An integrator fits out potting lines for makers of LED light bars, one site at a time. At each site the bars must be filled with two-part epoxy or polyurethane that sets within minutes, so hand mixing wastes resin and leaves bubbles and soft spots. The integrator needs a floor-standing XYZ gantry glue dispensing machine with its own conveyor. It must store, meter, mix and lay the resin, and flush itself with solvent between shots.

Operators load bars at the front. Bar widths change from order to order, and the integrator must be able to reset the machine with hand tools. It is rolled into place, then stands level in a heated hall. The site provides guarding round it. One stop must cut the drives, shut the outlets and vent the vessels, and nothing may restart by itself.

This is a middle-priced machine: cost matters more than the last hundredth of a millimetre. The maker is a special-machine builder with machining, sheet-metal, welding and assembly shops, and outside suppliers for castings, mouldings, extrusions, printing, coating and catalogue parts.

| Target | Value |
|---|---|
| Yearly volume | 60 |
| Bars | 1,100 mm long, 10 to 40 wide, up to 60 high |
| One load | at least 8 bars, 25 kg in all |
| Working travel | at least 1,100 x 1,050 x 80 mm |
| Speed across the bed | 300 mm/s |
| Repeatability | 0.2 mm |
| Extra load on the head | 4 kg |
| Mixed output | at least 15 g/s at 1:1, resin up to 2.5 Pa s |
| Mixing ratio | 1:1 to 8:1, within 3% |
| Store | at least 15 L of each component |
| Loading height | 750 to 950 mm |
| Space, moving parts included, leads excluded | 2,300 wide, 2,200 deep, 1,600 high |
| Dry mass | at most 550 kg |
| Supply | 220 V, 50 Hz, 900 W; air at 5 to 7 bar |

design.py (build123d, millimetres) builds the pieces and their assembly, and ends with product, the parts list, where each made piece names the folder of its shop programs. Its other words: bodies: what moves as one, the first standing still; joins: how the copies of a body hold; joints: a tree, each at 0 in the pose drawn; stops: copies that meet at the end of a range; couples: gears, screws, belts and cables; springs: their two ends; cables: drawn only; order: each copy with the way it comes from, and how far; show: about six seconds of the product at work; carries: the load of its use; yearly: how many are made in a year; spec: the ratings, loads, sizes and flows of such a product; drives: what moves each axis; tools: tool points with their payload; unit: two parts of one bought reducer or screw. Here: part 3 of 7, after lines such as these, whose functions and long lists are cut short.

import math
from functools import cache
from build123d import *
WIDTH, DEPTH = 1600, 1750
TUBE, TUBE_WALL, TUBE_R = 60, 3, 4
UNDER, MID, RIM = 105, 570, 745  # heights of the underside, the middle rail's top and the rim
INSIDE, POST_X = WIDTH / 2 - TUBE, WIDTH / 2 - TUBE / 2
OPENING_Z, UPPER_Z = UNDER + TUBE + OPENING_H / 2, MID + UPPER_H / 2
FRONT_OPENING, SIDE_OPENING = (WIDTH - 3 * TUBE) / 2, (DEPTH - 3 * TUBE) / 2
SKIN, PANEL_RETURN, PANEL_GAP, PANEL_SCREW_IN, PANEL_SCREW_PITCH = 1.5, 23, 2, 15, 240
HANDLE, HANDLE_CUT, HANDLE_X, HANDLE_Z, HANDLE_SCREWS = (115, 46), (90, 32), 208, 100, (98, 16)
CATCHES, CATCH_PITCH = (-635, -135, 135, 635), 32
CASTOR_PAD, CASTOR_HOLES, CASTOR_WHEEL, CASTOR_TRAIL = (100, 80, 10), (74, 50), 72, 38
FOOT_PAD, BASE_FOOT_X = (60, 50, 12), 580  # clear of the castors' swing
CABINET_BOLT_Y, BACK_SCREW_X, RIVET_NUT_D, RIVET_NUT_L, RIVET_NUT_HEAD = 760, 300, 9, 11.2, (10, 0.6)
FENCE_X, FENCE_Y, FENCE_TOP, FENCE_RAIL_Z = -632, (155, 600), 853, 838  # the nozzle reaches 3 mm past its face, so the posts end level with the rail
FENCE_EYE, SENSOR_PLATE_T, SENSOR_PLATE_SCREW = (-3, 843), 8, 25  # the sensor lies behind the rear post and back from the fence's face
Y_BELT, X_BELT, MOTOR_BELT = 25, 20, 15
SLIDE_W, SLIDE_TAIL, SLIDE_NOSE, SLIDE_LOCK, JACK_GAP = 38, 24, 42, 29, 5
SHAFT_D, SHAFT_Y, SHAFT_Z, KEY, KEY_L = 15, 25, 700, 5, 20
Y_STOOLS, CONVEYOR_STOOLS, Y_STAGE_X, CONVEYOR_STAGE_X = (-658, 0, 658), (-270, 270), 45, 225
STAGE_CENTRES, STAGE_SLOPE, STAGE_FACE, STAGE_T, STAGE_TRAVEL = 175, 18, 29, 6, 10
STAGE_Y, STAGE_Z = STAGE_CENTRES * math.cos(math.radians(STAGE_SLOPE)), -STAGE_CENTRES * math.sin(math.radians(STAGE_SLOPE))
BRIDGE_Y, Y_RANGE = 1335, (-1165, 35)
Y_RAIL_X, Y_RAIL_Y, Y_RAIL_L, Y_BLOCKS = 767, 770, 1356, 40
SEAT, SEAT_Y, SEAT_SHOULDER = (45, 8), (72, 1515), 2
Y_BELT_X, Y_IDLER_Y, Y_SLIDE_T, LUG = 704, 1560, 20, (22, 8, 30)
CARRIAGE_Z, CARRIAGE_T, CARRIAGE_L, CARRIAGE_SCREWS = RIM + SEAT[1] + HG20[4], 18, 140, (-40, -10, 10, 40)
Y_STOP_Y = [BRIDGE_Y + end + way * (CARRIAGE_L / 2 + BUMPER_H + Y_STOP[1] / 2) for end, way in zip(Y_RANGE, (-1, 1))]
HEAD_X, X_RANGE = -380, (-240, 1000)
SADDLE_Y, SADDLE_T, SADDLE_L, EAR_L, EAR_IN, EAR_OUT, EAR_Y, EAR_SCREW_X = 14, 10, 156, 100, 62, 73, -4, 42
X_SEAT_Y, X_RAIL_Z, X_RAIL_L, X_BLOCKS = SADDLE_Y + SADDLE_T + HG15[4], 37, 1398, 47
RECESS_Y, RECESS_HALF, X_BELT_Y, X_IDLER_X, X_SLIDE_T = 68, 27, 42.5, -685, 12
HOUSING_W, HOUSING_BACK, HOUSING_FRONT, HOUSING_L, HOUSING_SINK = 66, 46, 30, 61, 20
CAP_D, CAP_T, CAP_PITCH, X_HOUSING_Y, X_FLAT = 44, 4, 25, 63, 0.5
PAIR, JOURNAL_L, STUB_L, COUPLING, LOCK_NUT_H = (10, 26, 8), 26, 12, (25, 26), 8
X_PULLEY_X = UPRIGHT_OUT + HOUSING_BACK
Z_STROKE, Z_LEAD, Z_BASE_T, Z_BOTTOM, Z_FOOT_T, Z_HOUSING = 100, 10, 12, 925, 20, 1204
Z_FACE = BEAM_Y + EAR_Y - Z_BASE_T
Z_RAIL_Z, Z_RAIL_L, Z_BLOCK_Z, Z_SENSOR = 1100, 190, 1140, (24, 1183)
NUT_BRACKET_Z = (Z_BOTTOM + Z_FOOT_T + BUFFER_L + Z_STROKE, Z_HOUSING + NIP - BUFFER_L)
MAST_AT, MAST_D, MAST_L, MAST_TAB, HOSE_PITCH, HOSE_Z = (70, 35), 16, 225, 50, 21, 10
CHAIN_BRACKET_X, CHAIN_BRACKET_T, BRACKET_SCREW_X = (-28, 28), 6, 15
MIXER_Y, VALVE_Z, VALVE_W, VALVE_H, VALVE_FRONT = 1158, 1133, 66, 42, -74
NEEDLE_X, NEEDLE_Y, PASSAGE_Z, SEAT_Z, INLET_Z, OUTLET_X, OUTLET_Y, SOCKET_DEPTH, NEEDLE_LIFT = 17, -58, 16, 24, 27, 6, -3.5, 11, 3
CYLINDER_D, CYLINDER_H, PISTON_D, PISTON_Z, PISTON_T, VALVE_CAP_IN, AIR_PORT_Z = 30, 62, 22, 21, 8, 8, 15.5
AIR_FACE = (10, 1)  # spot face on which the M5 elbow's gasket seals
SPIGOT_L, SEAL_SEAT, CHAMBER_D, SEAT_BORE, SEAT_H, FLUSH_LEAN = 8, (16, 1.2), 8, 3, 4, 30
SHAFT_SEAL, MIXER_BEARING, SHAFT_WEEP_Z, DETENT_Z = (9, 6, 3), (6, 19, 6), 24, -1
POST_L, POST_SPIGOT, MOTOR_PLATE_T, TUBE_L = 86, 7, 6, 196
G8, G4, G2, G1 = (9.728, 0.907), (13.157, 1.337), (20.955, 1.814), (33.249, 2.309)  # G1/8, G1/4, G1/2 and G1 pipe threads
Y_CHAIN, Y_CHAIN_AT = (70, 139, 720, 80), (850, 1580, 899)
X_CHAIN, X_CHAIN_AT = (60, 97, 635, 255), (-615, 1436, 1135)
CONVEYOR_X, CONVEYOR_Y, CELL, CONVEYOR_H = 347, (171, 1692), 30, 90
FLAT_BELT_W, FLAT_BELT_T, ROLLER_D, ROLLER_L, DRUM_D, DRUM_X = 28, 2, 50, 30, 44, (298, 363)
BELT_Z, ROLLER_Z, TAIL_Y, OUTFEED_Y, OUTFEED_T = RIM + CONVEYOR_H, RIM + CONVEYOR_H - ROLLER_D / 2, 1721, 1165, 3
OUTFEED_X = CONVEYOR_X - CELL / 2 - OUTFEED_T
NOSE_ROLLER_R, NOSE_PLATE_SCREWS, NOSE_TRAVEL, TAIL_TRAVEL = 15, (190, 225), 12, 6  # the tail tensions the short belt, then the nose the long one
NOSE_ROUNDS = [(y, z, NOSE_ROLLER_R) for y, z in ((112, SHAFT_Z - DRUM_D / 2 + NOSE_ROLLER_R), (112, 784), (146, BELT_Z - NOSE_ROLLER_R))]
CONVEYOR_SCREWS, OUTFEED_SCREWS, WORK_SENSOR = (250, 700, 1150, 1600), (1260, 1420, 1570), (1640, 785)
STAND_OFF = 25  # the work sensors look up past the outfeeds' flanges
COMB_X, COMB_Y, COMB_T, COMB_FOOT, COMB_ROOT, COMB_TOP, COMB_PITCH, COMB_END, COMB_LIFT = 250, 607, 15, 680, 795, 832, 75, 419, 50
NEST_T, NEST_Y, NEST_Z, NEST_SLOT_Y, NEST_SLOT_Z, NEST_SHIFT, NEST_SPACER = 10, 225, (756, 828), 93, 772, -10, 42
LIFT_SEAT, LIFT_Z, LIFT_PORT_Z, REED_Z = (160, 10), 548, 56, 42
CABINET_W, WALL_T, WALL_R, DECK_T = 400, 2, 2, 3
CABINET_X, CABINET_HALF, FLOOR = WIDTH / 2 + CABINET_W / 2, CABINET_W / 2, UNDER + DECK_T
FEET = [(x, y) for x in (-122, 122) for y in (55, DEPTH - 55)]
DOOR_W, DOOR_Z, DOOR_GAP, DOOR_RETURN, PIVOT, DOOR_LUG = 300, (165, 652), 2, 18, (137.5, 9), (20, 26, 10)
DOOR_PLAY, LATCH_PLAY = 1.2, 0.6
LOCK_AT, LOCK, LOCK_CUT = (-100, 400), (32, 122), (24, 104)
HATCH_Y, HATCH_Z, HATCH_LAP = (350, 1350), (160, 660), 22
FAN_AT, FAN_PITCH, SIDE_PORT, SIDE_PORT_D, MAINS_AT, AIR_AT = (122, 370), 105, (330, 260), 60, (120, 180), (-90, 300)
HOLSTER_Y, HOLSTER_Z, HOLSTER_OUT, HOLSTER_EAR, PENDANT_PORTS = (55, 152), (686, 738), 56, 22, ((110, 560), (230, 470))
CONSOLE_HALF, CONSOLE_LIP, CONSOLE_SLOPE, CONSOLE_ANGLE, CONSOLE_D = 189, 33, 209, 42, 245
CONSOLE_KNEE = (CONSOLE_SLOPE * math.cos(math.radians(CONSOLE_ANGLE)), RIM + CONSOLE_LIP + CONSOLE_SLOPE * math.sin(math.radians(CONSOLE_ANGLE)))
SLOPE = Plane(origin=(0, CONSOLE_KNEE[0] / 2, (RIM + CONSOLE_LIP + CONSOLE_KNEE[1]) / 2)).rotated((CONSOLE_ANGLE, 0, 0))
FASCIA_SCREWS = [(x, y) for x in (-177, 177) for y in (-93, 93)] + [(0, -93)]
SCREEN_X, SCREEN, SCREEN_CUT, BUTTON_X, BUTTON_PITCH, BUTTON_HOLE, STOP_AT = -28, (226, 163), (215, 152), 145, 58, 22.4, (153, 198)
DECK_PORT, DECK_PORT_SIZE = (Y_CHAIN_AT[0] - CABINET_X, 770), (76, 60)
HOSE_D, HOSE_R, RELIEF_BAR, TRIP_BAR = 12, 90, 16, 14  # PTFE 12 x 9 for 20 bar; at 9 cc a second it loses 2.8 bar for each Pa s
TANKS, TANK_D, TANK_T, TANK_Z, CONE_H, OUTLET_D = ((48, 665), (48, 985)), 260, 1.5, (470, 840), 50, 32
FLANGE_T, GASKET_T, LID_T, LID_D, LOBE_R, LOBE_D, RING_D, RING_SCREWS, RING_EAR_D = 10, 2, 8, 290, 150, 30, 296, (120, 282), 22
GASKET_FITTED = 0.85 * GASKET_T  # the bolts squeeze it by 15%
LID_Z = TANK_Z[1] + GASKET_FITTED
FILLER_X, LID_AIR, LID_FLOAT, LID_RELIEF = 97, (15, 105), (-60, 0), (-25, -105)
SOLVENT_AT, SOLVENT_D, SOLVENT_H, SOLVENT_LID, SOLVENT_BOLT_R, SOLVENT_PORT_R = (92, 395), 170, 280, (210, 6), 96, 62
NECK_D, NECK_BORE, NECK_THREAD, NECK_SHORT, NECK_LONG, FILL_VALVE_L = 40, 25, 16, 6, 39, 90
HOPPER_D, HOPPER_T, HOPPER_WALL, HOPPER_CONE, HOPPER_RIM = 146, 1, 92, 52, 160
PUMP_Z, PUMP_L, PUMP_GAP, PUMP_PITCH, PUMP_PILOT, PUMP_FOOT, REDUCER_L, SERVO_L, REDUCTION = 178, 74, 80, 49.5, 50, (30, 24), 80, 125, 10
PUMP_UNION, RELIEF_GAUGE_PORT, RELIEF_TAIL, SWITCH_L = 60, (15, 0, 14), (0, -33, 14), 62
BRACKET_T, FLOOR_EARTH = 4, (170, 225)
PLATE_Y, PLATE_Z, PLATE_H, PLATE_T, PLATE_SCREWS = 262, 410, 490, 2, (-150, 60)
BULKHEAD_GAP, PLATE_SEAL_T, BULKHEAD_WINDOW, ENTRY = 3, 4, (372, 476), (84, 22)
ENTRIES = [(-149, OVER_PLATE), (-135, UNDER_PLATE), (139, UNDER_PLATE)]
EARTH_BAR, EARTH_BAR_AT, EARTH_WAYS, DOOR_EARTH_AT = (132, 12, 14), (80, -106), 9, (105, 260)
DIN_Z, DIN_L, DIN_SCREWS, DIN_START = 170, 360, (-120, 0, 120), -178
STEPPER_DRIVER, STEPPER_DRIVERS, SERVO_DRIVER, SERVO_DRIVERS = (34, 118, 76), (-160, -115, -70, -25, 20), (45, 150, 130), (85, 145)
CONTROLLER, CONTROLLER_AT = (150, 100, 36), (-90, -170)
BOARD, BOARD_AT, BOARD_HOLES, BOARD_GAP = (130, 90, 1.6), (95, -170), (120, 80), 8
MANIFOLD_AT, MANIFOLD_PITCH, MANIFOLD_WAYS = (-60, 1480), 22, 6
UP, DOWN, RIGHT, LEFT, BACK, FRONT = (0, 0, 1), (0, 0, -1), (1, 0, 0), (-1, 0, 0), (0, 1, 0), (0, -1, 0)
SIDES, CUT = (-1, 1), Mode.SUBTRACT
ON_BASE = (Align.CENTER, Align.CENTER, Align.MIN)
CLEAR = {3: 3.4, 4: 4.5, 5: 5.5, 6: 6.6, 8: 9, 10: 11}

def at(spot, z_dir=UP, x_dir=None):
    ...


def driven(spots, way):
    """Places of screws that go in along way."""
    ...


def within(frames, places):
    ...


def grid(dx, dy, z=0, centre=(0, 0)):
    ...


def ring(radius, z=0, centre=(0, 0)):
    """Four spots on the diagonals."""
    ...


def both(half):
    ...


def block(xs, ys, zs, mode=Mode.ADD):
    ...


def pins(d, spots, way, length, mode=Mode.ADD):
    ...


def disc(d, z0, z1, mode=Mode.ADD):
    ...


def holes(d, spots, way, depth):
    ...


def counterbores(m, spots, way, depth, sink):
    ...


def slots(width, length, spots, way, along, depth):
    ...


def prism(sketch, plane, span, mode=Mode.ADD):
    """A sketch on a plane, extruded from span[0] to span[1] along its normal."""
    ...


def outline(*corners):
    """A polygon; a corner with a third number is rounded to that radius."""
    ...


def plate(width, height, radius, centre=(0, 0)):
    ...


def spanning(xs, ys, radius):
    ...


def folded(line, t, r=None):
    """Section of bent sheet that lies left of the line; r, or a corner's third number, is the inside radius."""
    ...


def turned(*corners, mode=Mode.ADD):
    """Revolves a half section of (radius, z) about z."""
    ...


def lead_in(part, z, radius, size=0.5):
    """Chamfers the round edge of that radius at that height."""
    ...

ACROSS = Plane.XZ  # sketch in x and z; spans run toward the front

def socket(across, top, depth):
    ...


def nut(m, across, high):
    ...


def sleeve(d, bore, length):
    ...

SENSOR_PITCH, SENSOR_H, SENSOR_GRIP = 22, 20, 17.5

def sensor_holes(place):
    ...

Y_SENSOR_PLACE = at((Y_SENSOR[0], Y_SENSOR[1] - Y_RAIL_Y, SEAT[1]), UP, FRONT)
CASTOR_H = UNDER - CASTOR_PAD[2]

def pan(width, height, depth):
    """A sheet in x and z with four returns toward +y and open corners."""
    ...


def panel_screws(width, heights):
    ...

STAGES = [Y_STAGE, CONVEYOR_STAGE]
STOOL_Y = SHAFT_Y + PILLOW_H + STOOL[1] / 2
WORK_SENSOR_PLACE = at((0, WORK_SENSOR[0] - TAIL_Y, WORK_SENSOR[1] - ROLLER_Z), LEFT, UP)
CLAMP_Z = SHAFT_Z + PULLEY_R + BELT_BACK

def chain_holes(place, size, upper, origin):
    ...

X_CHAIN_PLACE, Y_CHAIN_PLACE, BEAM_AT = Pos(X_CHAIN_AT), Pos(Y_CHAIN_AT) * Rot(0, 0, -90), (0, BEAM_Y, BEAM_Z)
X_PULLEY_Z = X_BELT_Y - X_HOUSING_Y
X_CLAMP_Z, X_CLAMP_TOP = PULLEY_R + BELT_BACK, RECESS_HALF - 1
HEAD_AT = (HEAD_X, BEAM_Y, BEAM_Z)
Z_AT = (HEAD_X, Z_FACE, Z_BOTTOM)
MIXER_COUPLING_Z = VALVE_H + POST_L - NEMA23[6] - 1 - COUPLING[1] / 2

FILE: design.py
@cache
def make_mixer_shaft():
    top = MIXER_COUPLING_Z + COUPLING[1] / 2 - 1
    with BuildPart() as shaft:
        turned((0, -8), (2.3, -8), (3, -6), (3, DETENT_Z - 1), (2.5, DETENT_Z - 1), (2.5, DETENT_Z + 1), (3, DETENT_Z + 1), (3, VALVE_H), (4, VALVE_H), (4, top - 0.5), (3.5, top), (0, top))
        block((2, 4), both(4), (-8, 2), CUT)  # the flat drives the element, whose tongue clicks into the groove
    return shaft.part


@cache
def make_mixer_nut():
    """Knurled on its largest diameter."""
    top = SOCKET_DEPTH - 2
    with BuildPart() as part:
        turned((9.8, top), (12.4, top), (12.4, top - 1.5), (13.5, top - 2.6), (13.5, 2), (12.4, 2), (12.4, -1), (15, -1), (15, -14), (11.5, -23), (9.8, -23))
    return part.part


@cache
def make_mixing_tube():
    top, tip = SOCKET_DEPTH, SOCKET_DEPTH - TUBE_L
    with BuildPart() as part:
        turned((8.5, top), (12, top), (12, top - 2), (9.6, top - 2), (9.6, -18), (6.5, -26), (6.5, tip + 20), (1.8, tip), (1, tip), (5.4, tip + 20), (5.4, -26),
               (8.5, -18))
    return part.part


@cache
def make_mixing_element():
    with BuildPart() as element:
        disc(10, -14, 1)
        disc(3, SOCKET_DEPTH - TUBE_L + 22, -14)
        for k in range(11):  # paddles, each turned a quarter
            with Locations(Pos(0, 0, -34 - 12 * k) * Rot(0, 0, 90 * k) * Rot(20, 0, 0)):
                Box(9, 1.2, 10)
        with BuildSketch(Plane.XY.offset(-10)):
            Circle(3.1)
            with Locations((4.1, 0)):
                Rectangle(4, 8, mode=CUT)
        extrude(amount=11, mode=CUT)
        for side in SIDES:  # the socket slides on; a tongue with a barb holds it by about 12 N
            block((-6, 0), (side * 1.5, side * 2.1), (-10, 1), CUT)
        prism(outline((-3.4, DETENT_Z - 0.9), (-2.6, DETENT_Z - 0.1), (-2.6, DETENT_Z + 0.1), (-3.4, DETENT_Z + 0.9)), ACROSS, both(0.7))
    return element.part


@cache
def make_inlet_valve():
    """Mini ball valve with a hose elbow: the stud points down, the hose leaves along x."""
    with BuildPart() as valve:
        disc(G8[0], -5, 0)
        extrude(socket(17, 48, 48), 48)
        disc(6, 48, 56)
        pins(HOSE_D + 5, [(0, 0, 16)], RIGHT, 26)
        disc(4, -5, 16, CUT)
        holes(HOSE_D, [(0, 0, 16)], RIGHT, 26)
    return valve.part


@cache
def make_inlet_lever():
    with BuildPart() as lever:
        prism(outline((-8, 48), (8, 48), (5, 72, 3), (-5, 72, 3)), ACROSS, both(5))
        disc(6, 48, 56, CUT)
    return lever.part


# ---------------------------------------------------------------- cabinet

CABINET = Pos(CABINET_X, 0, 0)
WALL_Z = (UNDER, RIM - DECK_T)
HATCH_SCREWS = [(y, z) for y in (HATCH_Y[0] - 11, sum(HATCH_Y) / 2, HATCH_Y[1] + 11) for z in (HATCH_Z[0] - 11, HATCH_Z[1] + 11)]
HOLSTER_SCREWS = [(y, z) for y in (HOLSTER_Y[0] - HOLSTER_EAR + 8, HOLSTER_Y[1] + HOLSTER_EAR - 8) for z in (HOLSTER_Z[0] + 10, HOLSTER_Z[1] - 10)]
CABINET_BOLTS = [(DEPTH / 2 + y, z) for y in both(CABINET_BOLT_Y) for z in (UNDER + TUBE / 2, MID - TUBE / 2)]
PLATE_SCREW_Y = PLATE_Y + 15


@cache
def make_outer_wall():
    """The front and the right side."""
    half = CABINET_HALF
    with BuildPart() as wall:
        prism(folded([(-half, 0), (half, 0), (half, DEPTH)], WALL_T, WALL_R), Plane.XY, WALL_Z)
        prism(spanning(both(DOOR_W / 2), DOOR_Z, 2), ACROSS, (-WALL_T, 0), CUT)
        prism(spanning(HATCH_Y, HATCH_Z, 10), Plane.YZ, (half - WALL_T, half), CUT)
        holes(4, [(half, y, z) for y, z in HATCH_SCREWS + HOLSTER_SCREWS], LEFT, WALL_T)
        holes(CLEAR[5], [(half, PLATE_SCREW_Y, PLATE_Z + z) for z in PLATE_SCREWS], LEFT, WALL_T)
        holes(16.4, [(half, y, z) for y, z in PENDANT_PORTS], LEFT, WALL_T)
    return wall.part


@cache
def make_inner_wall():
    # The rear and the side that is bolted to the frame
    half = CABINET_HALF
    with BuildPart() as wall:
        prism(folded([(half - WALL_T, DEPTH), (-half, DEPTH), (-half, WALL_T)], WALL_T, WALL_R), Plane.XY, WALL_Z)
        holes(CLEAR[6], [(-half, y, z) for y, z in CABINET_BOLTS], RIGHT, WALL_T)
        holes(CLEAR[5], [(-half, PLATE_SCREW_Y, PLATE_Z + z) for z in PLATE_SCREWS], RIGHT, WALL_T)
        holes(4, [(-half, y, z) for y, z, _ in grid(FAN_PITCH, FAN_PITCH, 0, FAN_AT)], RIGHT, WALL_T)
        slots(6, 84, [(-half, FAN_AT[0], FAN_AT[1] + 11 * k) for k in range(-4, 5)], RIGHT, BACK, WALL_T)
        holes(SIDE_PORT_D, [(-half, *SIDE_PORT)], RIGHT, WALL_T)
        holes(16.4, [(x, DEPTH, z) for x, z in (MAINS_AT, AIR_AT)], FRONT, WALL_T)
    return wall.part


PUMP_SETS = [at((x, y + way * PUMP_L / 2, PUMP_Z), (0, way, 0), UP) for (x, y), way in zip(TANKS, SIDES)]
PUMP_BRACKETS = [Pos(), Pos(0, 0, PUMP_GAP) * Rot(180, 0, 0)]
PUMP_FEET = [at((FLOOR + BRACKET_T - PUMP_Z, y, PUMP_FOOT[1]), RIGHT) for y in both(PUMP_FOOT[0])]
MANIFOLD_L = MANIFOLD_WAYS * MANIFOLD_PITCH + 40
MANIFOLD_INLET, DUMP_L = (14, MANIFOLD_L / 2, 10), 62
MANIFOLD_SCREWS = [(0, y) for y in both(MANIFOLD_L / 2 - 9)]


@cache
def make_cabinet_floor():
    half = CABINET_HALF - WALL_T
    with BuildPart() as floor:
        prism(spanning(both(half), (WALL_T, DEPTH - WALL_T), WALL_R + 1), Plane.XY, (0, DECK_T))
        holes(13, FEET, UP, DECK_T)
        holes(CLEAR[6], [tuple(p.position)[:2] for p in within(within(PUMP_SETS, PUMP_BRACKETS), PUMP_FEET)], UP, DECK_T)
        holes(CLEAR[5], [(MANIFOLD_AT[0] + x, MANIFOLD_AT[1] + y) for x, y in MANIFOLD_SCREWS] + [FLOOR_EARTH], UP, DECK_T)
        slots(6, 90, [(14 * k, 150, 0) for k in range(2, 11)], UP, BACK, DECK_T)  # the fan's air leaves here
    return floor.part


BULKHEAD_Y = PLATE_Y - BULKHEAD_GAP


@cache
def make_bulkhead():
    # Parts the electrics from the fluids, and makes the floor behind it a sump; the electrical plate shuts its window; origin on its back
    with BuildPart() as wall:
        prism(spanning(both(CABINET_HALF - WALL_T), (FLOOR, WALL_Z[1]), 1), ACROSS, (0, WALL_T))
        prism(plate(*BULKHEAD_WINDOW, 2, (0, PLATE_Z)), ACROSS, (0, WALL_T), CUT)
        for spot in ENTRIES:
            prism(plate(*ENTRY, 6, spot), ACROSS, (0, WALL_T), CUT)
    return wall.part


@cache
def make_plate_seal():
    with BuildPart() as seal:
        prism(plate(BULKHEAD_WINDOW[0] + 14, PLATE_H, 2) - plate(*BULKHEAD_WINDOW, 2), ACROSS, (-PLATE_SEAL_T, 0))
    return seal.part


@cache
def make_deck():
    with BuildPart() as deck:
        prism(spanning(both(CABINET_HALF), (0, DEPTH), WALL_R), Plane.XY, (-DECK_T, 0))
        prism(plate(330, 170, 10, (0, 125)), Plane.XY, (-DECK_T, 0), CUT)  # opens into the console
        prism(plate(*DECK_PORT_SIZE, 6, DECK_PORT), Plane.XY, (-DECK_T, 0), CUT)
        holes(TANK_D + 2, TANKS, DOWN, DECK_T)
        holes(SOLVENT_D + 2, [SOLVENT_AT], DOWN, DECK_T)
        holes(5, [spot for tank in TANKS for spot in grid(*RING_SCREWS, 0, tank)], DOWN, DECK_T)
        holes(5, ring(SOLVENT_BOLT_R, 0, SOLVENT_AT), DOWN, DECK_T)
        holes(CLEAR[5], chain_holes(Y_CHAIN_PLACE, Y_CHAIN, False, (CABINET_X, 0, RIM)), DOWN, DECK_T)
    return deck.part


@cache
def make_foot_boss():
    with BuildPart() as boss:
        disc(36, 0, 16)
        lead_in(boss, 16, 18, 1)
        disc(12, 0, 16, CUT)
    return boss.part


@cache
def make_foot():
    with BuildPart() as foot:
        turned((0, 0), (32, 0), (32, 10, 3), (12, 22), (9, 22), (9, 34), (6, 34), (6, 140), (0, 140))
    return foot.part


DOOR_H = DOOR_Z[1] - DOOR_Z[0] - 2 * DOOR_GAP


@cache
def make_door():
    with BuildPart() as door:
        pan(DOOR_W - 2 * DOOR_GAP, DOOR_H, DOOR_RETURN)
        holes(6.3, [(*PIVOT, -DOOR_H / 2)], UP, DOOR_H)
        prism(plate(*LOCK_CUT, 4, (LOCK_AT[0], LOCK_AT[1] - sum(DOOR_Z) / 2)), ACROSS, (-SKIN, 0), CUT)
    return door.part


@cache
def make_door_lug():
    with BuildPart() as lug:
        block(both(DOOR_LUG[0] / 2), (WALL_T - PIVOT[1], WALL_T - PIVOT[1] + DOOR_LUG[1]), (-DOOR_LUG[2], 0))
        holes(5, [(0, 0, 0)], DOWN, DOOR_LUG[2])
    return lug.part


@cache
def make_shoulder_screw():
    with BuildPart() as screw:
        turned((0, -9), (2.5, -9), (2.5, 0), (3, 0), (3, 4), (5, 4), (5, 8.5), (0, 8.5))
        extrude(socket(3, 8.5, 2.5), 3, mode=CUT)
    return screw.part


LATCH_Z = 40


@cache
def make_lock():
    """Flush swing-handle lock; its clip bears on the door's back."""
    with BuildPart() as lock:
        prism(plate(*LOCK, 14), ACROSS, (0, 5))
        prism(plate(LOCK[0] - 10, LOCK[1] - 16, 9), ACROSS, (3, 5), CUT)
        prism(plate(LOCK[0] - 13, 74, 8, (0, 14)), ACROSS, (3, 7))
        pins(14, [(0, -3, -30)], FRONT, 4)
        holes(4, [(0, -7, -30)], BACK, 2)
        prism(plate(LOCK_CUT[0] - 0.2, LOCK_CUT[1] - 0.2, 4), ACROSS, (-19, 0))
        block(both(LOCK_CUT[0] / 2 + 0.5), both(SKIN + 2)[1:] + (SKIN,), both(10))
        holes(8.1, [(0, 19, LATCH_Z)], FRONT, 12)
    return lock.part


@cache
def make_latch():
    """Its tongue catches behind a lug on the wall."""
    with BuildPart() as latch:
        pins(8, [(0, 7.2, 0)], BACK, DOOR_LUG[1] - 4)
        prism(plate(80, 18, 6, (-28, 0)), ACROSS, [-WALL_T - DOOR_LUG[1] - LATCH_PLAY - y for y in (0, 2.5)])
    return latch.part


@cache
def make_hatch():
    with BuildPart() as hatch:
        prism(spanning(both((HATCH_Y[1] - HATCH_Y[0]) / 2 + HATCH_LAP), both((HATCH_Z[1] - HATCH_Z[0]) / 2 + HATCH_LAP), 8), Plane.YZ, (0, SKIN))
        holes(CLEAR[4], [(0, y - sum(HATCH_Y) / 2, z - sum(HATCH_Z) / 2) for y, z in HATCH_SCREWS], RIGHT, SKIN)
    return hatch.part


CONSOLE_LINE = [(CONSOLE_D, RIM), (CONSOLE_D, CONSOLE_KNEE[1]), CONSOLE_KNEE, (0, RIM + CONSOLE_LIP), (0, RIM)]


@cache
def make_console():
    with BuildPart() as console:
        prism(folded(CONSOLE_LINE, SKIN), Plane.YZ, both(CONSOLE_HALF - SKIN))
        prism(plate(2 * CONSOLE_HALF - 44, CONSOLE_SLOPE - 40, 4), SLOPE, (-SKIN, 0), CUT)
        holes(3, [SLOPE.from_local_coords(spot) for spot in FASCIA_SCREWS], -SLOPE.z_dir, SKIN)
        holes(BUTTON_HOLE, [(*STOP_AT, CONSOLE_KNEE[1])], DOWN, SKIN)
    return console.part


@cache
def make_console_side():
    with BuildPart() as side:
        prism(outline(*[(y, z - RIM) + ((2 * SKIN,) if z > RIM else ()) for y, z in CONSOLE_LINE]), Plane.YZ, both(SKIN / 2))
    return side.part


@cache
def make_fascia():
    with BuildPart() as fascia:
        prism(plate(2 * CONSOLE_HALF - 2, CONSOLE_SLOPE - 5, 3), Plane.XY, (0, SKIN))
        prism(plate(*SCREEN_CUT, 1, (SCREEN_X, 0)), Plane.XY, (0, SKIN), CUT)
        holes(BUTTON_HOLE, [(BUTTON_X, k * BUTTON_PITCH) for k in (-1, 0, 1)], UP, SKIN)
        holes(CLEAR[3], FASCIA_SCREWS, UP, SKIN)
    return fascia.part


@cache
def make_screen():
    with BuildPart() as screen:
        prism(plate(*SCREEN, 4), Plane.XY, (0, 6))
        chamfer(screen.edges().group_by(Axis.Z)[-1], 2)
        prism(plate(SCREEN_CUT[0] - 0.6, SCREEN_CUT[1] - 0.6, 2), Plane.XY, (-30, 0))
        block(both(SCREEN_CUT[0] / 2 + 0.4), both(40), (-SKIN - 3, -SKIN))  # panel clamps
        prism(plate(SCREEN[0] - 20, SCREEN[1] - 20, 2), Plane.XY, (5, 6), CUT)
    return screen.part


@cache
def make_screen_foil():
    with BuildPart() as foil:
        prism(plate(SCREEN[0] - 20, SCREEN[1] - 20, 2), Plane.XY, (5, 5.8))
        block(both(77), both(43), (5, 6), CUT)
    return foil.part


@cache
def make_screen_glass():
    with BuildPart() as glass:
        block(both(77), both(43), (5, 5.6))
    return glass.part


@cache
def make_button_body():
    """22 mm operator with its legend plate, its fixing collar and its contact blocks."""
    with BuildPart() as body:
        disc(29, 0, 10)
        block(both(14), (8, 27), (0, 1))
        disc(22, -8, 0)
        disc(23.2, -SKIN - 3, -SKIN)
        block(both(10), both(5), (-48, -8))
        disc(23, 8, 10, CUT)
    return body.part


@cache
def make_button_cap(kind):
    with BuildPart() as cap:
        disc(22.8, 8, 12)
        if kind == "selector":
            with Locations(Pos(0, 0, 12) * Rot(0, 0, -45)):
                Box(7, 24, 12, align=ON_BASE)
        if kind == "stop":
            turned((0, 12), (11.4, 12), (11.4, 18), (20, 20), (20, 28, 3), (10, 31), (0, 31))
    return cap.part


@cache
def make_holster():
    (y0, y1), out = [y - sum(HOLSTER_Y) / 2 for y in HOLSTER_Y], HOLSTER_OUT
    with BuildPart() as holster:
        prism(folded([(SKIN, y0 - HOLSTER_EAR), (SKIN, y0), (out, y0), (out, y1), (SKIN, y1), (SKIN, y1 + HOLSTER_EAR)], SKIN), Plane.XY,
              (HOLSTER_Z[0] - HOLSTER_Z[1], 0))
        holes(CLEAR[4], [(0, y - sum(HOLSTER_Y) / 2, z - HOLSTER_Z[1]) for y, z in HOLSTER_SCREWS], RIGHT, SKIN)
    return holster.part

@cache
def make_pendant():
    with BuildPart() as pendant:
        prism(outline((-55, 0, 3), (55, 0, 3), (55, 94, 10), (-55, 94, 10)), Plane.YZ, both(15))
        prism(outline((-45, -92, 6), (45, -92, 6), (45, 0), (-45, 0)), Plane.YZ, both(15))
        block((-4, 12), (-55, -54), (22, 78), CUT)
        block((14, 15), both(42), (25, 82), CUT)  # display
        holes(9, [(15, y, z) for y in (-27, -9, 9, 27) for z in (-80, -66, 10)], LEFT, 1)  # keys
        pins(12, [(-6, -25, -92), (7, 10, -92)], DOWN, 16)  # plugs
    return pendant.part


@cache
def make_pendant_window():
    with BuildPart() as window:
        block((-4, 12), (-55, -54), (22, 78))
    return window.part


@cache
def make_gland(bore):
    """M16 x 1.5, for a wall below z = 0."""
    with BuildPart() as gland:
        extrude(socket(20, 5, 5), 5)
        turned((0, 5), (9, 5), (9, 16), (6, 21), (0, 21))
        disc(16, -10, 0)
        disc(bore, -10, 21, CUT)
    return gland.part


@cache
def make_fan():
    with BuildPart() as fan:
        prism(plate(120, 120, 6), Plane.XY, (0, 25))
        disc(116, 0, 25, CUT)
        disc(42, 2, 25)
        for k in range(7):
            with Locations(Rot(0, 0, k * 360 / 7) * Pos(37, 0, 11) * Rot(35, 0, 0)):
                Box(36, 24, 1.5)
        block(both(59), both(3), (22, 25))
        block(both(3), both(59), (22, 25))
        holes(CLEAR[4], grid(FAN_PITCH, FAN_PITCH), UP, 25)
    return fan.part


# ---------------------------------------------------------------- tanks, hoppers and pumps

def make_tank_shell():
    return sleeve(TANK_D, TANK_D - 2 * TANK_T, TANK_Z[1] - TANK_Z[0])


CONE_LINE = [(OUTLET_D / 2, 0), (34, 0, 6), (TANK_D / 2, CONE_H - 14, 8), (TANK_D / 2, CONE_H)]


@cache
def make_tank_cone():
    with BuildPart() as cone:
        revolve(Plane.XZ * folded(CONE_LINE, TANK_T), Axis.Z)
    return cone.part


@cache
def make_tank_outlet():
    with BuildPart() as outlet:
        turned((G2[0] / 2, -20), (18, -20), (19, -19), (19, 0), (OUTLET_D / 2 - 0.1, 0), (OUTLET_D / 2 - 0.1, TANK_T), (G2[0] / 2, TANK_T))
    return outlet.part


def eared(d, spots, ear_d, blend):
    with BuildSketch() as sketch:
        Circle(d / 2)
        with Locations(*spots):
            Circle(ear_d / 2)
        fillet(sketch.vertices().filter_by(lambda v: abs(math.hypot(v.X, v.Y) - d / 2) < 0.01 and abs(v.Y) > 1), blend)
    return sketch.sketch


def lobed():
    return eared(LID_D, ring(LOBE_R), LOBE_D, 8)


@cache
def make_tank_flange():
    with BuildPart() as flange:
        prism(lobed(), Plane.XY, (-FLANGE_T, 0))
        disc(TANK_D + 0.2, -FLANGE_T, 0, CUT)
        holes(10, ring(LOBE_R), DOWN, FLANGE_T)
    return flange.part


@cache
def make_tank_ring():
    """Bedded on the deck in sealant; its ears stand out past the flange and between the lobes, so that a straight driver reaches the screws."""
    with BuildPart() as part:
        prism(eared(RING_D, grid(*RING_SCREWS), RING_EAR_D, 4), Plane.XY, (0, 4))
        disc(TANK_D + 0.2, 0, 4, CUT)
        holes(CLEAR[5], grid(*RING_SCREWS), UP, 4)
    return part.part


@cache
def make_gasket():
    with BuildPart() as gasket:
        prism(lobed(), Plane.XY, (0, GASKET_T))
        disc(TANK_D - 4, 0, GASKET_T, CUT)
        holes(CLEAR[10], ring(LOBE_R), UP, GASKET_T)
    return gasket.part


@cache
def make_tank_lid():
    with BuildPart() as lid:
        prism(lobed(), Plane.XY, (0, LID_T))
        holes(CLEAR[10], ring(LOBE_R), UP, LID_T)
        holes(NECK_BORE, [(FILLER_X, 0)], UP, LID_T)
        holes(G8[0], [LID_AIR, LID_FLOAT, LID_RELIEF], UP, LID_T)
    return lid.part


@cache
def make_eye_bolt():
    with BuildPart() as bolt:
        disc(10, -20, 0)
        turned((0, 0), (12.5, 0), (12.5, 3), (7, 10), (0, 10))
        with Locations(Pos(0, 0, 26) * Rot(90, 0, 0)):
            Torus(18, 4)
    return bolt.part


@cache
def make_neck(length):
    """A G1 nipple that is welded on at z = 0."""
    r, top = G1[0] / 2, length + NECK_THREAD
    with BuildPart() as neck:
        turned((NECK_BORE / 2, 0), (NECK_D / 2, 0), (NECK_D / 2, length), (r - 1.7, length), (r - 1.7, length + 4), (r, length + 4), (r, top - 1.7), (r - 1.7, top),
               (NECK_BORE / 2, top))
    return neck.part


def make_short_neck():
    return make_neck(NECK_SHORT)


def make_long_neck():
    return make_neck(NECK_LONG)


HOPPER_LINE = [(NECK_BORE / 2, 0), (NECK_D / 2 + 4, 0, 3), (HOPPER_D / 2, HOPPER_CONE, 6), (HOPPER_D / 2, HOPPER_CONE + HOPPER_WALL, 2),
               (HOPPER_RIM / 2, HOPPER_CONE + HOPPER_WALL + 1)]


@cache
def make_hopper():
    with BuildPart() as hopper:
        revolve(Plane.XZ * folded(HOPPER_LINE, HOPPER_T), Axis.Z)
    return hopper.part


@cache
def make_fill_valve():
    with BuildPart() as valve:
        turned((0, 18), (24, 18), (31, 26), (31, FILL_VALVE_L - 26), (24, FILL_VALVE_L - 18), (0, FILL_VALVE_L - 18))
        for top in (18, FILL_VALVE_L):
            extrude(socket(42, top, 18), 18)
        pins(16, [(0, 28, FILL_VALVE_L / 2)], BACK, 18)
        block(both(30), (46, 49), (FILL_VALVE_L / 2 - 9, FILL_VALVE_L / 2 + 9))  # wing handle
        holes(NECK_BORE, [(0, 0, 0), (0, 0, FILL_VALVE_L - 26)], UP, 26)
        holes(G1[0], [(0, 0, 0), (0, 0, FILL_VALVE_L - 18)], UP, 18)
    return valve.part


@cache
def make_float_switch():
    """Screwed in from under the lid, whose top is z = 0."""
    with BuildPart() as switch:
        disc(G8[0], -LID_T, 6)
        extrude(socket(14, -LID_T, 6), 6)
        disc(8, -330, -LID_T)
        for z in (-70, -320):
            turned((0, z), (14, z, 8), (14, z + 28, 8), (0, z + 28))
    return switch.part


@cache
def make_safety_valve():
    with BuildPart() as valve:
        disc(G8[0], -5, 0)
        extrude(socket(14, 6, 6), 6)
        turned((0, 6), (6, 6), (6, 24), (4, 26), (0, 26))
        holes(3, [(6, 0, 12)], LEFT, 12)
    return valve.part


def make_solvent_shell():
    return sleeve(SOLVENT_D, SOLVENT_D - 2 * TANK_T, SOLVENT_H)


@cache
def make_solvent_bottom():
    with BuildPart() as bottom:
        disc(SOLVENT_D, -4, 0)
    return bottom.part


@cache
def make_solvent_lid():
    with BuildPart() as lid:
        disc(SOLVENT_LID[0], 0, SOLVENT_LID[1])
        disc(NECK_BORE, 0, SOLVENT_LID[1], CUT)
        holes(CLEAR[5], ring(SOLVENT_BOLT_R), UP, SOLVENT_LID[1])
        holes(G8[0], [(x, 0) for x in both(SOLVENT_PORT_R)] + [(0, -SOLVENT_PORT_R)], UP, SOLVENT_LID[1])
    return lid.part


@cache
def make_solvent_gasket():
    # Keeps spills on the deck
    with BuildPart() as gasket:
        disc(SOLVENT_LID[0], 0, GASKET_T)
        disc(SOLVENT_D + 6, 0, GASKET_T, CUT)
        holes(CLEAR[5], ring(SOLVENT_BOLT_R), UP, GASKET_T)
    return gasket.part


DIP_HEAD, SOLVENT_OUTLET, CHECK_VALVE_L = 10, (11, 0, 12), 24


@cache
def make_dip_tube():
    with BuildPart() as part:
        disc(G8[0], -5, 0)
        extrude(socket(14, DIP_HEAD, DIP_HEAD), DIP_HEAD)
        disc(6, 4 - SOLVENT_H, -5)
        disc(3.5, 4 - SOLVENT_H, DIP_HEAD, CUT)
        disc(G8[0], DIP_HEAD - 7, DIP_HEAD, CUT)
    return part.part


@cache
def make_solvent_valve():
    # Shut without current; it stands on the dip tube, behind the console
    half = SOLVENT_OUTLET[0]
    with BuildPart() as valve:
        disc(G8[0], -5, 0)
        prism(plate(2 * half, 2 * half, 2), Plane.XY, (0, 24))
        prism(plate(2 * half, 28, 3), Plane.XY, (24, 54))  # coil
        block(both(9), (-30, -14), (28, 50))  # plug
        disc(3, -5, 8, CUT)
        holes(G8[0], [SOLVENT_OUTLET], LEFT, 7)
    return valve.part


@cache
def make_check_valve():
    # G1/8 at both ends; it lets solvent out at the socket and keeps the purge air from the pot
    with BuildPart() as valve:
        disc(G8[0], -5, 0)
        extrude(socket(14, CHECK_VALVE_L, CHECK_VALVE_L), CHECK_VALVE_L)
        disc(3.5, -5, CHECK_VALVE_L, CUT)
        disc(G8[0], CHECK_VALVE_L - 7, CHECK_VALVE_L, CUT)
    return valve.part


STRAINER_L, RETURN_TAIL = 120, (0, 30, -88)


@cache
def make_strainer():
    """Ball valve and Y strainer with a hose tail, and another for the relief's return, hanging from its G1/2 stud."""
    with BuildPart() as part:
        disc(G2[0], 0, 14)
        extrude(socket(27, 0, 100), 100)
        disc(38, -42, -12)
        disc(17, -STRAINER_L, -100)
        pins(24, [(0, 0, -62)], (1, 0, -1), 46)
        block((-34, -18), both(5), (-32, -22))
        block((-37, -34), both(8), (-90, -18))
        pins(10, [RETURN_TAIL], FRONT, RETURN_TAIL[1])
        disc(12, -STRAINER_L, 14, CUT)
        holes(7, [RETURN_TAIL], FRONT, RETURN_TAIL[1])
    return part.part


@cache
def make_pump_bracket():
    """Origin on the axis, on the face that carries pump or reducer; the floor lies toward -x."""
    low = FLOOR - PUMP_Z
    with BuildPart() as bracket:
        prism(folded([(low, PUMP_FOOT[1] + 12), (low, 0), (42, 0)], BRACKET_T), ACROSS, both(43))
        disc(PUMP_PILOT + 0.3, 0, BRACKET_T, CUT)
        holes(CLEAR[5], grid(PUMP_PITCH, PUMP_PITCH), UP, BRACKET_T)
        holes(CLEAR[6], [(low, y, PUMP_FOOT[1]) for y in both(PUMP_FOOT[0])], RIGHT, BRACKET_T)
    return bracket.part


def drive_flange():
    disc(PUMP_PILOT, 0, 3)
    holes(5, grid(PUMP_PITCH, PUMP_PITCH), DOWN, 10)


@cache
def make_pump():
    """Gear pump of three plates, with a G1/2 suction tail above and a G1/4 delivery union at each side: one for the hose, one for the relief valve."""
    with BuildPart() as pump:
        for z0, z1, side in ((-PUMP_L, -50, 86), (-50, -24, 84), (-24, 0, 86)):
            prism(plate(side, side, 8), Plane.XY, (z0, z1))
        pins(17, [(42, 0, -PUMP_L / 2)], RIGHT, 22)
        pins(G4[0], [(0, -42, -PUMP_L / 2), (0, PUMP_UNION, -PUMP_L / 2)], FRONT, PUMP_UNION - 42)
        pins(10, grid(64, 64, -PUMP_L), DOWN, 6)
        drive_flange()
        disc(14.1, -60, 3, CUT)
    return pump.part


@cache
def make_relief_valve():
    # On the pump's delivery side; it opens to the suction line; x points up
    with BuildPart() as valve:
        block(both(15), both(15), (-12, 30))
        disc(22, 30, 56)
        extrude(socket(13, 64, 8), 8)  # sealed adjuster
        pins(10, [RELIEF_TAIL], BACK, 18)
        disc(G4[0], -12, 1, CUT)
        holes(G8[0], [RELIEF_GAUGE_PORT], LEFT, 8)
    return valve.part


UNION_L = 22


@cache
def make_hose_union():
    with BuildPart() as union:
        extrude(socket(19, 4, 16), 16)
        disc(16, 4, 8)
        extrude(socket(22, UNION_L, UNION_L - 8), UNION_L - 8)
        disc(G4[0], -12, 1, CUT)
        disc(9, 0, UNION_L, CUT)
        disc(HOSE_D, 8, UNION_L, CUT)
    return union.part


@cache
def make_pressure_switch():
    with BuildPart() as switch:
        disc(G8[0], -6, 0)
        extrude(socket(24, 14, 14), 14)
        turned((0, 14), (11.5, 14), (11.5, 44), (6, 48), (6, SWITCH_L), (0, SWITCH_L))
    return switch.part


@cache
def make_stub_shaft(inside, d=14, out=37):
    with BuildPart() as shaft:
        disc(d, -inside, out)
        lead_in(shaft, out, d / 2)
    return shaft.part


@cache
def make_reducer():
    with BuildPart() as reducer:
        prism(plate(62, 62, 4), Plane.XY, (-14, 0))
        disc(60, 20 - REDUCER_L, -14)
        prism(plate(62, 62, 4), Plane.XY, (-REDUCER_L, 20 - REDUCER_L))
        drive_flange()
        disc(14.1, -REDUCER_L, 3, CUT)
        disc(30.2, -REDUCER_L, 34 - REDUCER_L, CUT)
        disc(PUMP_PILOT, -REDUCER_L, 3 - REDUCER_L, CUT)
        holes(4, grid(PUMP_PITCH, PUMP_PITCH, -REDUCER_L), UP, 10)
    return reducer.part


@cache
def make_reducer_input():
    with BuildPart() as sun:
        disc(30, 4, 33.8)
        disc(14, 4, 31, CUT)
        block(both(0.5), (0, 20), (4, 20), CUT)
        disc(14, 33.8, 44.9)
    return sun.part


@cache
def make_servo():
    with BuildPart() as servo:
        prism(plate(60, 60, 3), Plane.XY, (-7, 0))
        prism(outline(*[(x * a, y * b) for x, y, order in ((1, 1, 1), (-1, 1, -1), (-1, -1, 1), (1, -1, -1)) for a, b in ((30, 12), (12, 30))[::order]]), Plane.XY,
              (-SERVO_L, -7))
        disc(PUMP_PILOT - 0.02, 0, 3)
        block((30, 42), both(10), (-40, -18))
        block((30, 42), both(8), (6 - SERVO_L, 24 - SERVO_L))  # power and encoder sockets
        holes(CLEAR[4], grid(PUMP_PITCH, PUMP_PITCH), DOWN, 7)
        disc(14.1, -80, 3, CUT)
    return servo.part


# ---------------------------------------------------------------- electrics and air

def driver_screws(size, z=0):
    return [(0, y, z) for y in both(size[1] / 2 + 6)]


UNIT_EAR = 3
FLAT_UNITS = [(STEPPER_DRIVER, (x, 0)) for x in STEPPER_DRIVERS] + [(SERVO_DRIVER, (x, 0)) for x in SERVO_DRIVERS] + [(CONTROLLER, CONTROLLER_AT)]
EARTH_AT = (170, -105)


@cache
def make_electrical_plate():
    half = CABINET_HALF - WALL_T
    with BuildPart() as part:
        prism(folded([(half, -24), (half, 0), (-half, 0), (-half, -24)], PLATE_T), ACROSS, both(PLATE_H / 2))
        holes(CLEAR[5], [(half, y, PLATE_Y - PLATE_SCREW_Y) for y in PLATE_SCREWS], LEFT, 2 * half)
        holes(4, [(x + dx, y + dy) for size, (x, y) in FLAT_UNITS for dx, dy, _ in driver_screws(size)] + [(x, DIN_Z) for x in DIN_SCREWS], DOWN, PLATE_T)
        holes(3, grid(*BOARD_HOLES, 0, BOARD_AT), DOWN, PLATE_T)
        holes(CLEAR[5], [EARTH_AT], DOWN, PLATE_T)
        holes(4, [(EARTH_BAR_AT[0] + x, EARTH_BAR_AT[1]) for x, _, _ in EARTH_BAR_SCREWS], DOWN, PLATE_T)
    return part.part


@cache
def make_din_rail():
    with BuildPart() as rail:
        prism(folded([(-17.5, 6.5), (-13.5, 6.5), (-13.5, 0), (13.5, 0), (13.5, 6.5), (17.5, 6.5)], 1, 0.3), Plane.YZ, both(DIN_L / 2))
        holes(CLEAR[4], [(x, 0) for x in DIN_SCREWS], UP, 1)
    return rail.part


@cache
def make_din_unit(width, height, depth):
    """A case that clips on a 35 mm rail, with a row of terminals at each end."""
    with BuildPart() as unit:
        prism(outline((-height / 2, 4), (height / 2, 4), (height / 2, depth - 20), (height / 2 - 16, depth - 20), (height / 2 - 16, depth), (16 - height / 2, depth),
                      (16 - height / 2, depth - 20), (-height / 2, depth - 20)), Plane.YZ, both(width / 2))
        block(both(width), both(17.6), (6.5, 7.5), CUT)
        block(both(width), both(17), (4, 7.5), CUT)
        count = max(int(width // 15), 1)
        holes(5, [((k - (count - 1) / 2) * 12, y, depth - 20) for k in range(count) for y in both(height / 2 - 8)], DOWN, 3)
    return unit.part


@cache
def make_flat_unit(size):
    """A driver or controller with two fixing ears and its plugs on the face."""
    width, height, depth = size
    with BuildPart() as unit:
        block(both(width / 2), both(height / 2), (0, depth))
        block(both(min(width / 2, 20)), both(height / 2 + 12), (0, UNIT_EAR))
        for y in both(height / 4):
            block(both(width / 2 - 8), (y - height / 6, y + height / 6), (depth, depth + 10))
        holes(CLEAR[4], driver_screws(size), UP, UNIT_EAR)
    return unit.part


@cache
def make_board():
    with BuildPart() as board:
        block(both(BOARD[0] / 2), both(BOARD[1] / 2), (0, BOARD[2]))
        holes(3.2, grid(*BOARD_HOLES), UP, BOARD[2])
    return board.part


@cache
def make_ring_terminal():
    with BuildPart() as terminal:
        disc(10, 0, 0.8)
        block(both(2.5), (-18, 0), (0, 0.8))
        block(both(2.5), (-18, -9), (0, 4.5))
        disc(5.3, 0, 0.8, CUT)
    return terminal.part


EARTH_BAR_SCREWS, EARTH_PITCH = [(x, 0, UNIT_EAR) for x in both(EARTH_BAR[0] / 2 - 6)], 11


def earth_way(k):
    return (k - (EARTH_WAYS - 1) / 2) * EARTH_PITCH, 0, EARTH_BAR[2]


@cache
def make_earth_bar():
    length, width, high = EARTH_BAR
    with BuildPart() as bar:
        block(both(length / 2), both(width / 2), (0, UNIT_EAR))
        block(both(length / 2 - 13), both(width / 2), (0, high))
        holes(4, [earth_way(k) for k in range(EARTH_WAYS)], DOWN, 3)
        holes(CLEAR[4], EARTH_BAR_SCREWS, DOWN, UNIT_EAR)
    return bar.part


STUD_FLANGE = 0.8


@cache
def make_earth_stud():
    with BuildPart() as part:
        disc(6.5, 0, STUD_FLANGE)
        disc(5, STUD_FLANGE, 10)
    return part.part


@cache
def make_flange_nut():
    with BuildPart() as part:
        add(nut(5, 8, 5))
        turned((2.5, 0), (5.9, 0), (5.9, 1), (2.5, 2))
    return part.part


MANIFOLD_PORTS = [(k - (MANIFOLD_WAYS - 1) / 2) * MANIFOLD_PITCH for k in range(MANIFOLD_WAYS)]


@cache
def make_manifold():
    with BuildPart() as manifold:
        block(both(28), both(MANIFOLD_L / 2), (0, 20))
        for y in MANIFOLD_PORTS:
            block((-30, 62), (y - 9, y + 9), (20, 48))
            pins(11, [(x, y, 48) for x in both(9)], UP, 14)
        pins(18, [(-30, y, 34) for y in MANIFOLD_PORTS[3:5]], LEFT, 36)  # regulators of the tanks and of the solvent pot
        block((-62, -30), [MANIFOLD_PORTS[5] + y for y in both(9)], (20, 48))  # the lift valve's second coil
        holes(G4[0], [MANIFOLD_INLET], FRONT, 10)
        counterbores(5, [(x, y, 20) for x, y in MANIFOLD_SCREWS], DOWN, 20, 11)
    return manifold.part


@cache
def make_dump_valve():
    """Without current it shuts the supply off and vents the manifold; x points up."""
    with BuildPart() as valve:
        disc(G4[0], -8, 0)
        block((-9, 28), both(17), (0, DUMP_L - 12))
        block((28, 62), both(11), (10, 38))  # coil
        pins(14, [(8, 17, 25)], BACK, 26)  # silencer
        disc(14, DUMP_L - 12, DUMP_L)
        disc(8, -8, DUMP_L, CUT)
    return valve.part


@cache
def make_regulator():
    """Filter and regulator with its gauge, on a bulkhead stud through the wall below z = 0; y points up."""
    with BuildPart() as unit:
        disc(16, -WALL_T - 12, 0)
        disc(24, 0, 12)
        block(both(22), both(22), (12, 56))
        pins(36, [(0, -22, 34)], FRONT, 70)
        pins(30, [(0, 22, 34)], BACK, 40)
        pins(40, [(22, 0, 34)], RIGHT, 22)
        disc(14, 56, 72)
        disc(8, -WALL_T - 12, 72, CUT)
    return unit.part


# ---------------------------------------------------------------- places

def turn(x, y, z, angle):
    return Pos(x, y, z) * Rot(0, 0, angle)


def spots(points, frame=Pos()):
    return [frame * Pos(*point) for point in points]


def pair(x, y, z):
    """Left and right; the left one is turned half round."""
    return [turn(-x, y, z, 180), Pos(x, y, z)]


def set_screws(frames, z, tip, length):
    return within(frames, [at((tip + length, 0, z), RIGHT)])


def sensor_screws(frames):
    return within(frames, spots(sensor_holes(Pos(0, 0, SENSOR_GRIP))))


def motor_screws(frames, size):
    return within(frames, driven(grid(size[1], size[1], -size[3]), UP))


FAR, MIDWAY, EDGE = DEPTH - TUBE / 2, DEPTH / 2, TUBE / 2
LOW_RAIL, MID_RAIL, PANEL_X = UNDER + EDGE, MID - EDGE, (INSIDE + EDGE) / 2
CASTORS = [Pos(x, y, CASTOR_H) for y in (CASTOR_PAD[1] / 2, DEPTH - CASTOR_PAD[1] / 2) for x in both((WIDTH - CASTOR_PAD[0]) / 2)]
BASE_FEET = [Pos(x, y, 0) for y in (EDGE, FAR) for x in both(BASE_FOOT_X)]  # drawn as they touch the floor; turned further, they lift the wheels
FORKS = [place * Rot(0, 0, angle) for place, angle in zip(CASTORS, (0, -90, 90, 90))]
NOSES = [turn(x, y, RIM, angle) for y, angle in ((EDGE, 0), (FAR, 180)) for x in both(POST_X)]
FRONT_PANELS = [Pos(x, 0, OPENING_Z - PANEL_GAP / 2) for x in both(PANEL_X)]  # they stand on the low rail
REAR_PANELS = [turn(x, DEPTH, OPENING_Z, 180) for x in both(PANEL_X)]
SIDE_PANELS, UPPER_PANELS = [[turn(-WIDTH / 2, MIDWAY + y, z, -90) for y in both((SIDE_OPENING + TUBE) / 2)] for z in (OPENING_Z, UPPER_Z)]
PANEL_SCREWS = (within(REAR_PANELS, panel_screws(FRONT_OPENING, both(PANEL_SCREW_PITCH / 2)))
                + within(SIDE_PANELS, panel_screws(SIDE_OPENING, both(PANEL_SCREW_PITCH / 2))) + within(UPPER_PANELS, panel_screws(SIDE_OPENING, (0,))))
HANDLES = within(FRONT_PANELS, [Pos(x, 0, HANDLE_Z) for x in both(HANDLE_X)])
CATCH_PLACES = [Pos(x, EDGE, UNDER + TUBE) for x in CATCHES] + [at((x, EDGE, MID - TUBE), DOWN, LEFT) for x in CATCHES]
STOOLS = [Pos(x, STOOL_Y, MID) for x in Y_STOOLS] + [turn(x, DEPTH - STOOL_Y, MID, 180) for x in CONVEYOR_STOOLS]
CABINET_NUTS = [at((WIDTH / 2, y, z), RIGHT) for y, z in CABINET_BOLTS]
SLIDE_NUTS = [at((side * INSIDE, Y_IDLER_Y - SLIDE_LOCK, SHAFT_Z), (-side, 0, 0)) for side in SIDES]
GUIDE_COVERS = [Pos(x, MIDWAY, RIM) for x in both(POST_X)]
SENSOR_PLATE = at((FENCE_X + FENCE_EYE[0], FENCE_Y[1] + CELL / 2, FENCE_EYE[1]), BACK, RIGHT)
FENCE_SENSOR, FENCE_NUT = SENSOR_PLATE * Pos(0, 0, SENSOR_PLATE_T), at((FENCE_X, FENCE_Y[1] + CELL / 2, FENCE_EYE[1] - SENSOR_PLATE_SCREW), BACK, UP)

Y_SHAFT, CONVEYOR_SHAFT = Pos(0, SHAFT_Y, SHAFT_Z), Pos(0, DEPTH - SHAFT_Y, SHAFT_Z)
PILLOWS = [Y_SHAFT * at((x, 0, 0), RIGHT, DOWN) for x in Y_STOOLS] + [CONVEYOR_SHAFT * at((x, 0, 0), RIGHT, UP) for x in CONVEYOR_STOOLS]
PILLOW_RINGS = [at(place.position, RIGHT, UP) for place in PILLOWS]
Y_PULLEYS = [Y_SHAFT * at((side * Y_BELT_X, 0, 0), (side, 0, 0), UP) for side in SIDES]
SHAFT_PULLEYS, MOTOR_PULLEYS = [within(STAGES, [at(spot, LEFT, UP)]) for spot in ((0, 0, 0), (0, STAGE_Y, STAGE_Z))]
BIG_MOTORS = within(STAGES, [at((STAGE_FACE, STAGE_Y, STAGE_Z), LEFT, UP)])
DRUMS = [CONVEYOR_SHAFT * at((x, 0, 0), RIGHT, UP) for x in both(sum(DRUM_X) / 2)]
KEY_TOP = SHAFT_D / 2 - 3 + KEY
Y_IDLERS = [at((side * Y_BELT_X, Y_IDLER_Y, SHAFT_Z), (-side, 0, 0), FRONT) for side in SIDES]
Y_SLIDES = within(Y_IDLERS, [Pos(0, 0, -Y_BELT / 2 - 3.5)])
Y_RAILS = [at((x, Y_RAIL_Y, RIM + SEAT[1]), UP, BACK) for x in both(Y_RAIL_X)]
Y_HOME = Pos(Y_RAIL_X, Y_RAIL_Y, RIM) * Y_SENSOR_PLACE
Y_STOPS = [Pos(x, y, RIM + SEAT[1]) for x in both(Y_RAIL_X) for y in Y_STOP_Y]
CARRIAGES = pair(Y_RAIL_X, BRIDGE_Y, CARRIAGE_Z)
Y_CLAMPS = [turn(side * Y_BELT_X, BRIDGE_Y, CLAMP_Z, -90 * side) for side in SIDES]

BEAM, SADDLE, Z_BASE = Pos(BEAM_AT), Pos(HEAD_AT), Pos(Z_AT)
X_RAILS = [BEAM * at((0, X_SEAT_Y, z), FRONT, RIGHT) for z in both(X_RAIL_Z)]
X_IDLER = BEAM * at((X_IDLER_X, X_BELT_Y, 0), FRONT, RIGHT)
X_SLIDE, X_CLAMP = X_IDLER * Pos(0, 0, -X_BELT / 2 - 3.5), SADDLE * Pos(0, X_BELT_Y, X_CLAMP_Z)
X_DRIVE, Z_DRIVE = BEAM * at((X_PULLEY_X, X_HOUSING_Y, 0), BACK, DOWN), Pos(HEAD_X, Z_FACE - HOUSING_BACK, Z_HOUSING)
DRIVES = [X_DRIVE, Z_DRIVE]
X_MOTOR, Z_MOTOR = X_DRIVE * Pos(0, 0, HOUSING_L) * Rot(180, 0, 0), Z_DRIVE * Pos(0, 0, HOUSING_L) * Rot(0, 180, 0)
X_PULLEY = X_DRIVE * turn(0, 0, X_PULLEY_Z, 180)
Z_FOOT, NUT_BRACKET = [Pos(HEAD_X, Z_FACE - HOUSING_BACK, z) for z in (Z_BOTTOM + Z_FOOT_T, NUT_BRACKET_Z[0])]
Z_RAIL = at((HEAD_X, Z_FACE, Z_RAIL_Z), FRONT, UP)
CHAIN_ENDS = [(frame, size, upper) for frame, size in ((Y_CHAIN_PLACE, Y_CHAIN), (X_CHAIN_PLACE, X_CHAIN)) for upper in (False, True)]
MAST = SADDLE * Pos(*MAST_AT, EAR_OUT + CHAIN_BRACKET_T)
VALVE = Pos(HEAD_X, MIXER_Y, VALVE_Z)
NEEDLES = [VALVE * Pos(x, NEEDLE_Y, VALVE_H) for x in both(NEEDLE_X)]
MIXER_MOTOR = VALVE * Pos(0, 0, VALVE_H + POST_L) * Rot(0, 180, 0)
INLETS = [VALVE * at((side * VALVE_W / 2, NEEDLE_Y, INLET_Z + 1), (side, 0, 0), UP) for side in SIDES]
FLUSH_PORTS = [VALVE * at((side * NEEDLE_X, VALVE_FRONT, PASSAGE_Z), FRONT, UP) * Rot(0, 0, -side * FLUSH_LEAN) for side in SIDES]
AIR_PORTS = within(NEEDLES, [at((0, AIR_FACE[1] - CYLINDER_D / 2, AIR_PORT_Z), FRONT, UP)])

OUTFEEDS = [Pos(x, TAIL_Y, ROLLER_Z) for x in both(OUTFEED_X)]
WORK_SENSORS = [place * at(WORK_SENSOR_PLACE.position, (-side, 0, 0), UP) * Pos(0, 0, STAND_OFF) for side, place in zip(SIDES, OUTFEEDS)]
ROLLERS = [at((side * x, y, ROLLER_Z), (side * way, 0, 0)) for side in SIDES
           for x, y, way in ((OUTFEED_X + OUTFEED_T, TAIL_Y, 1), (OUTFEED_X - ROLLER_L, TAIL_Y, 1), (OUTFEED_X, OUTFEED_Y, -1))]
NOSE_ROLLERS = [at((side * (OUTFEED_X + OUTFEED_T), y, z), (side, 0, 0)) for side in SIDES for y, z, _ in NOSE_ROUNDS]
RAIL_NUTS = [at((x, y, RIM), DOWN, BACK) for x in both(CONVEYOR_X) for y in CONVEYOR_SCREWS]
SIDE_NUTS = [at((side * (OUTFEED_X + OUTFEED_T), y, RIM + CONVEYOR_H / 2), (-side, 0, 0), BACK) for side in SIDES for y in NOSE_PLATE_SCREWS + OUTFEED_SCREWS]
YOKE, LIFT = Pos(0, COMB_Y, COMB_FOOT), Pos(0, COMB_Y, LIFT_Z)
OUTER_NEST_X = COMB_X + COMB_T + NEST_SPACER

DOOR_FOOT = DOOR_Z[0] + DOOR_GAP
DOOR_LUGS = within([CABINET], [Pos(*PIVOT, DOOR_FOOT), at((*PIVOT, DOOR_FOOT + DOOR_H + DOOR_PLAY), DOWN, LEFT), turn(LOCK_AT[0], DOOR_RETURN + 3, DOOR_FOOT, 180),
                               Pos(-(DOOR_W + DOOR_LUG[0]) / 2 - 1, PIVOT[1], LOCK_AT[1] + LATCH_Z + DOOR_LUG[2] / 2)])  # two hinges, the stop and the keeper
LOCK_PLACE, FASCIA = CABINET * Pos(LOCK_AT[0], 0, LOCK_AT[1]), CABINET * Location(SLOPE)
SCREEN_PLACE, PENDANT = FASCIA * Pos(SCREEN_X, 0, SKIN), CABINET * Pos(CABINET_HALF + HOLSTER_OUT - 19, sum(HOLSTER_Y) / 2, HOLSTER_Z[1])
BUTTONS = [FASCIA * Pos(BUTTON_X, k * BUTTON_PITCH, SKIN) for k in (1, 0, -1)] + [CABINET * Pos(*STOP_AT, CONSOLE_KNEE[1])]
GLANDS = [CABINET * at((CABINET_HALF, y, z), RIGHT) for y, z in PENDANT_PORTS] + [CABINET * at((MAINS_AT[0], DEPTH, MAINS_AT[1]), BACK)]
REGULATOR, FAN = CABINET * at((AIR_AT[0], DEPTH, AIR_AT[1]), BACK, LEFT), CABINET * at((WALL_T - CABINET_HALF, *FAN_AT), RIGHT, BACK)
TANK_PLACES, SOLVENT = spots(TANKS, CABINET), CABINET * Pos(*SOLVENT_AT, RIM + GASKET_FITTED)
SOLVENT_TOP, LID_TOP = SOLVENT * Pos(0, 0, SOLVENT_LID[1]), LID_Z + LID_T
FILL_VALVES = within(TANK_PLACES, [Pos(FILLER_X, 0, LID_TOP + NECK_LONG)]) + [SOLVENT_TOP * Pos(0, 0, NECK_SHORT)]
HOPPERS = within(FILL_VALVES, [Pos(0, 0, FILL_VALVE_L + NECK_SHORT)])
TANK_TEE, TANK_ELBOWS = TANK_PLACES[0] * turn(*LID_AIR, LID_TOP, 90), [TANK_PLACES[1] * turn(*LID_AIR, LID_TOP, -90), SOLVENT_TOP * turn(0, -SOLVENT_PORT_R, 0, 180)]
DIP_TUBE, FLOATS = SOLVENT_TOP * turn(-SOLVENT_PORT_R, 0, 0, 180), within(TANK_PLACES, [Pos(*LID_FLOAT, LID_TOP)])
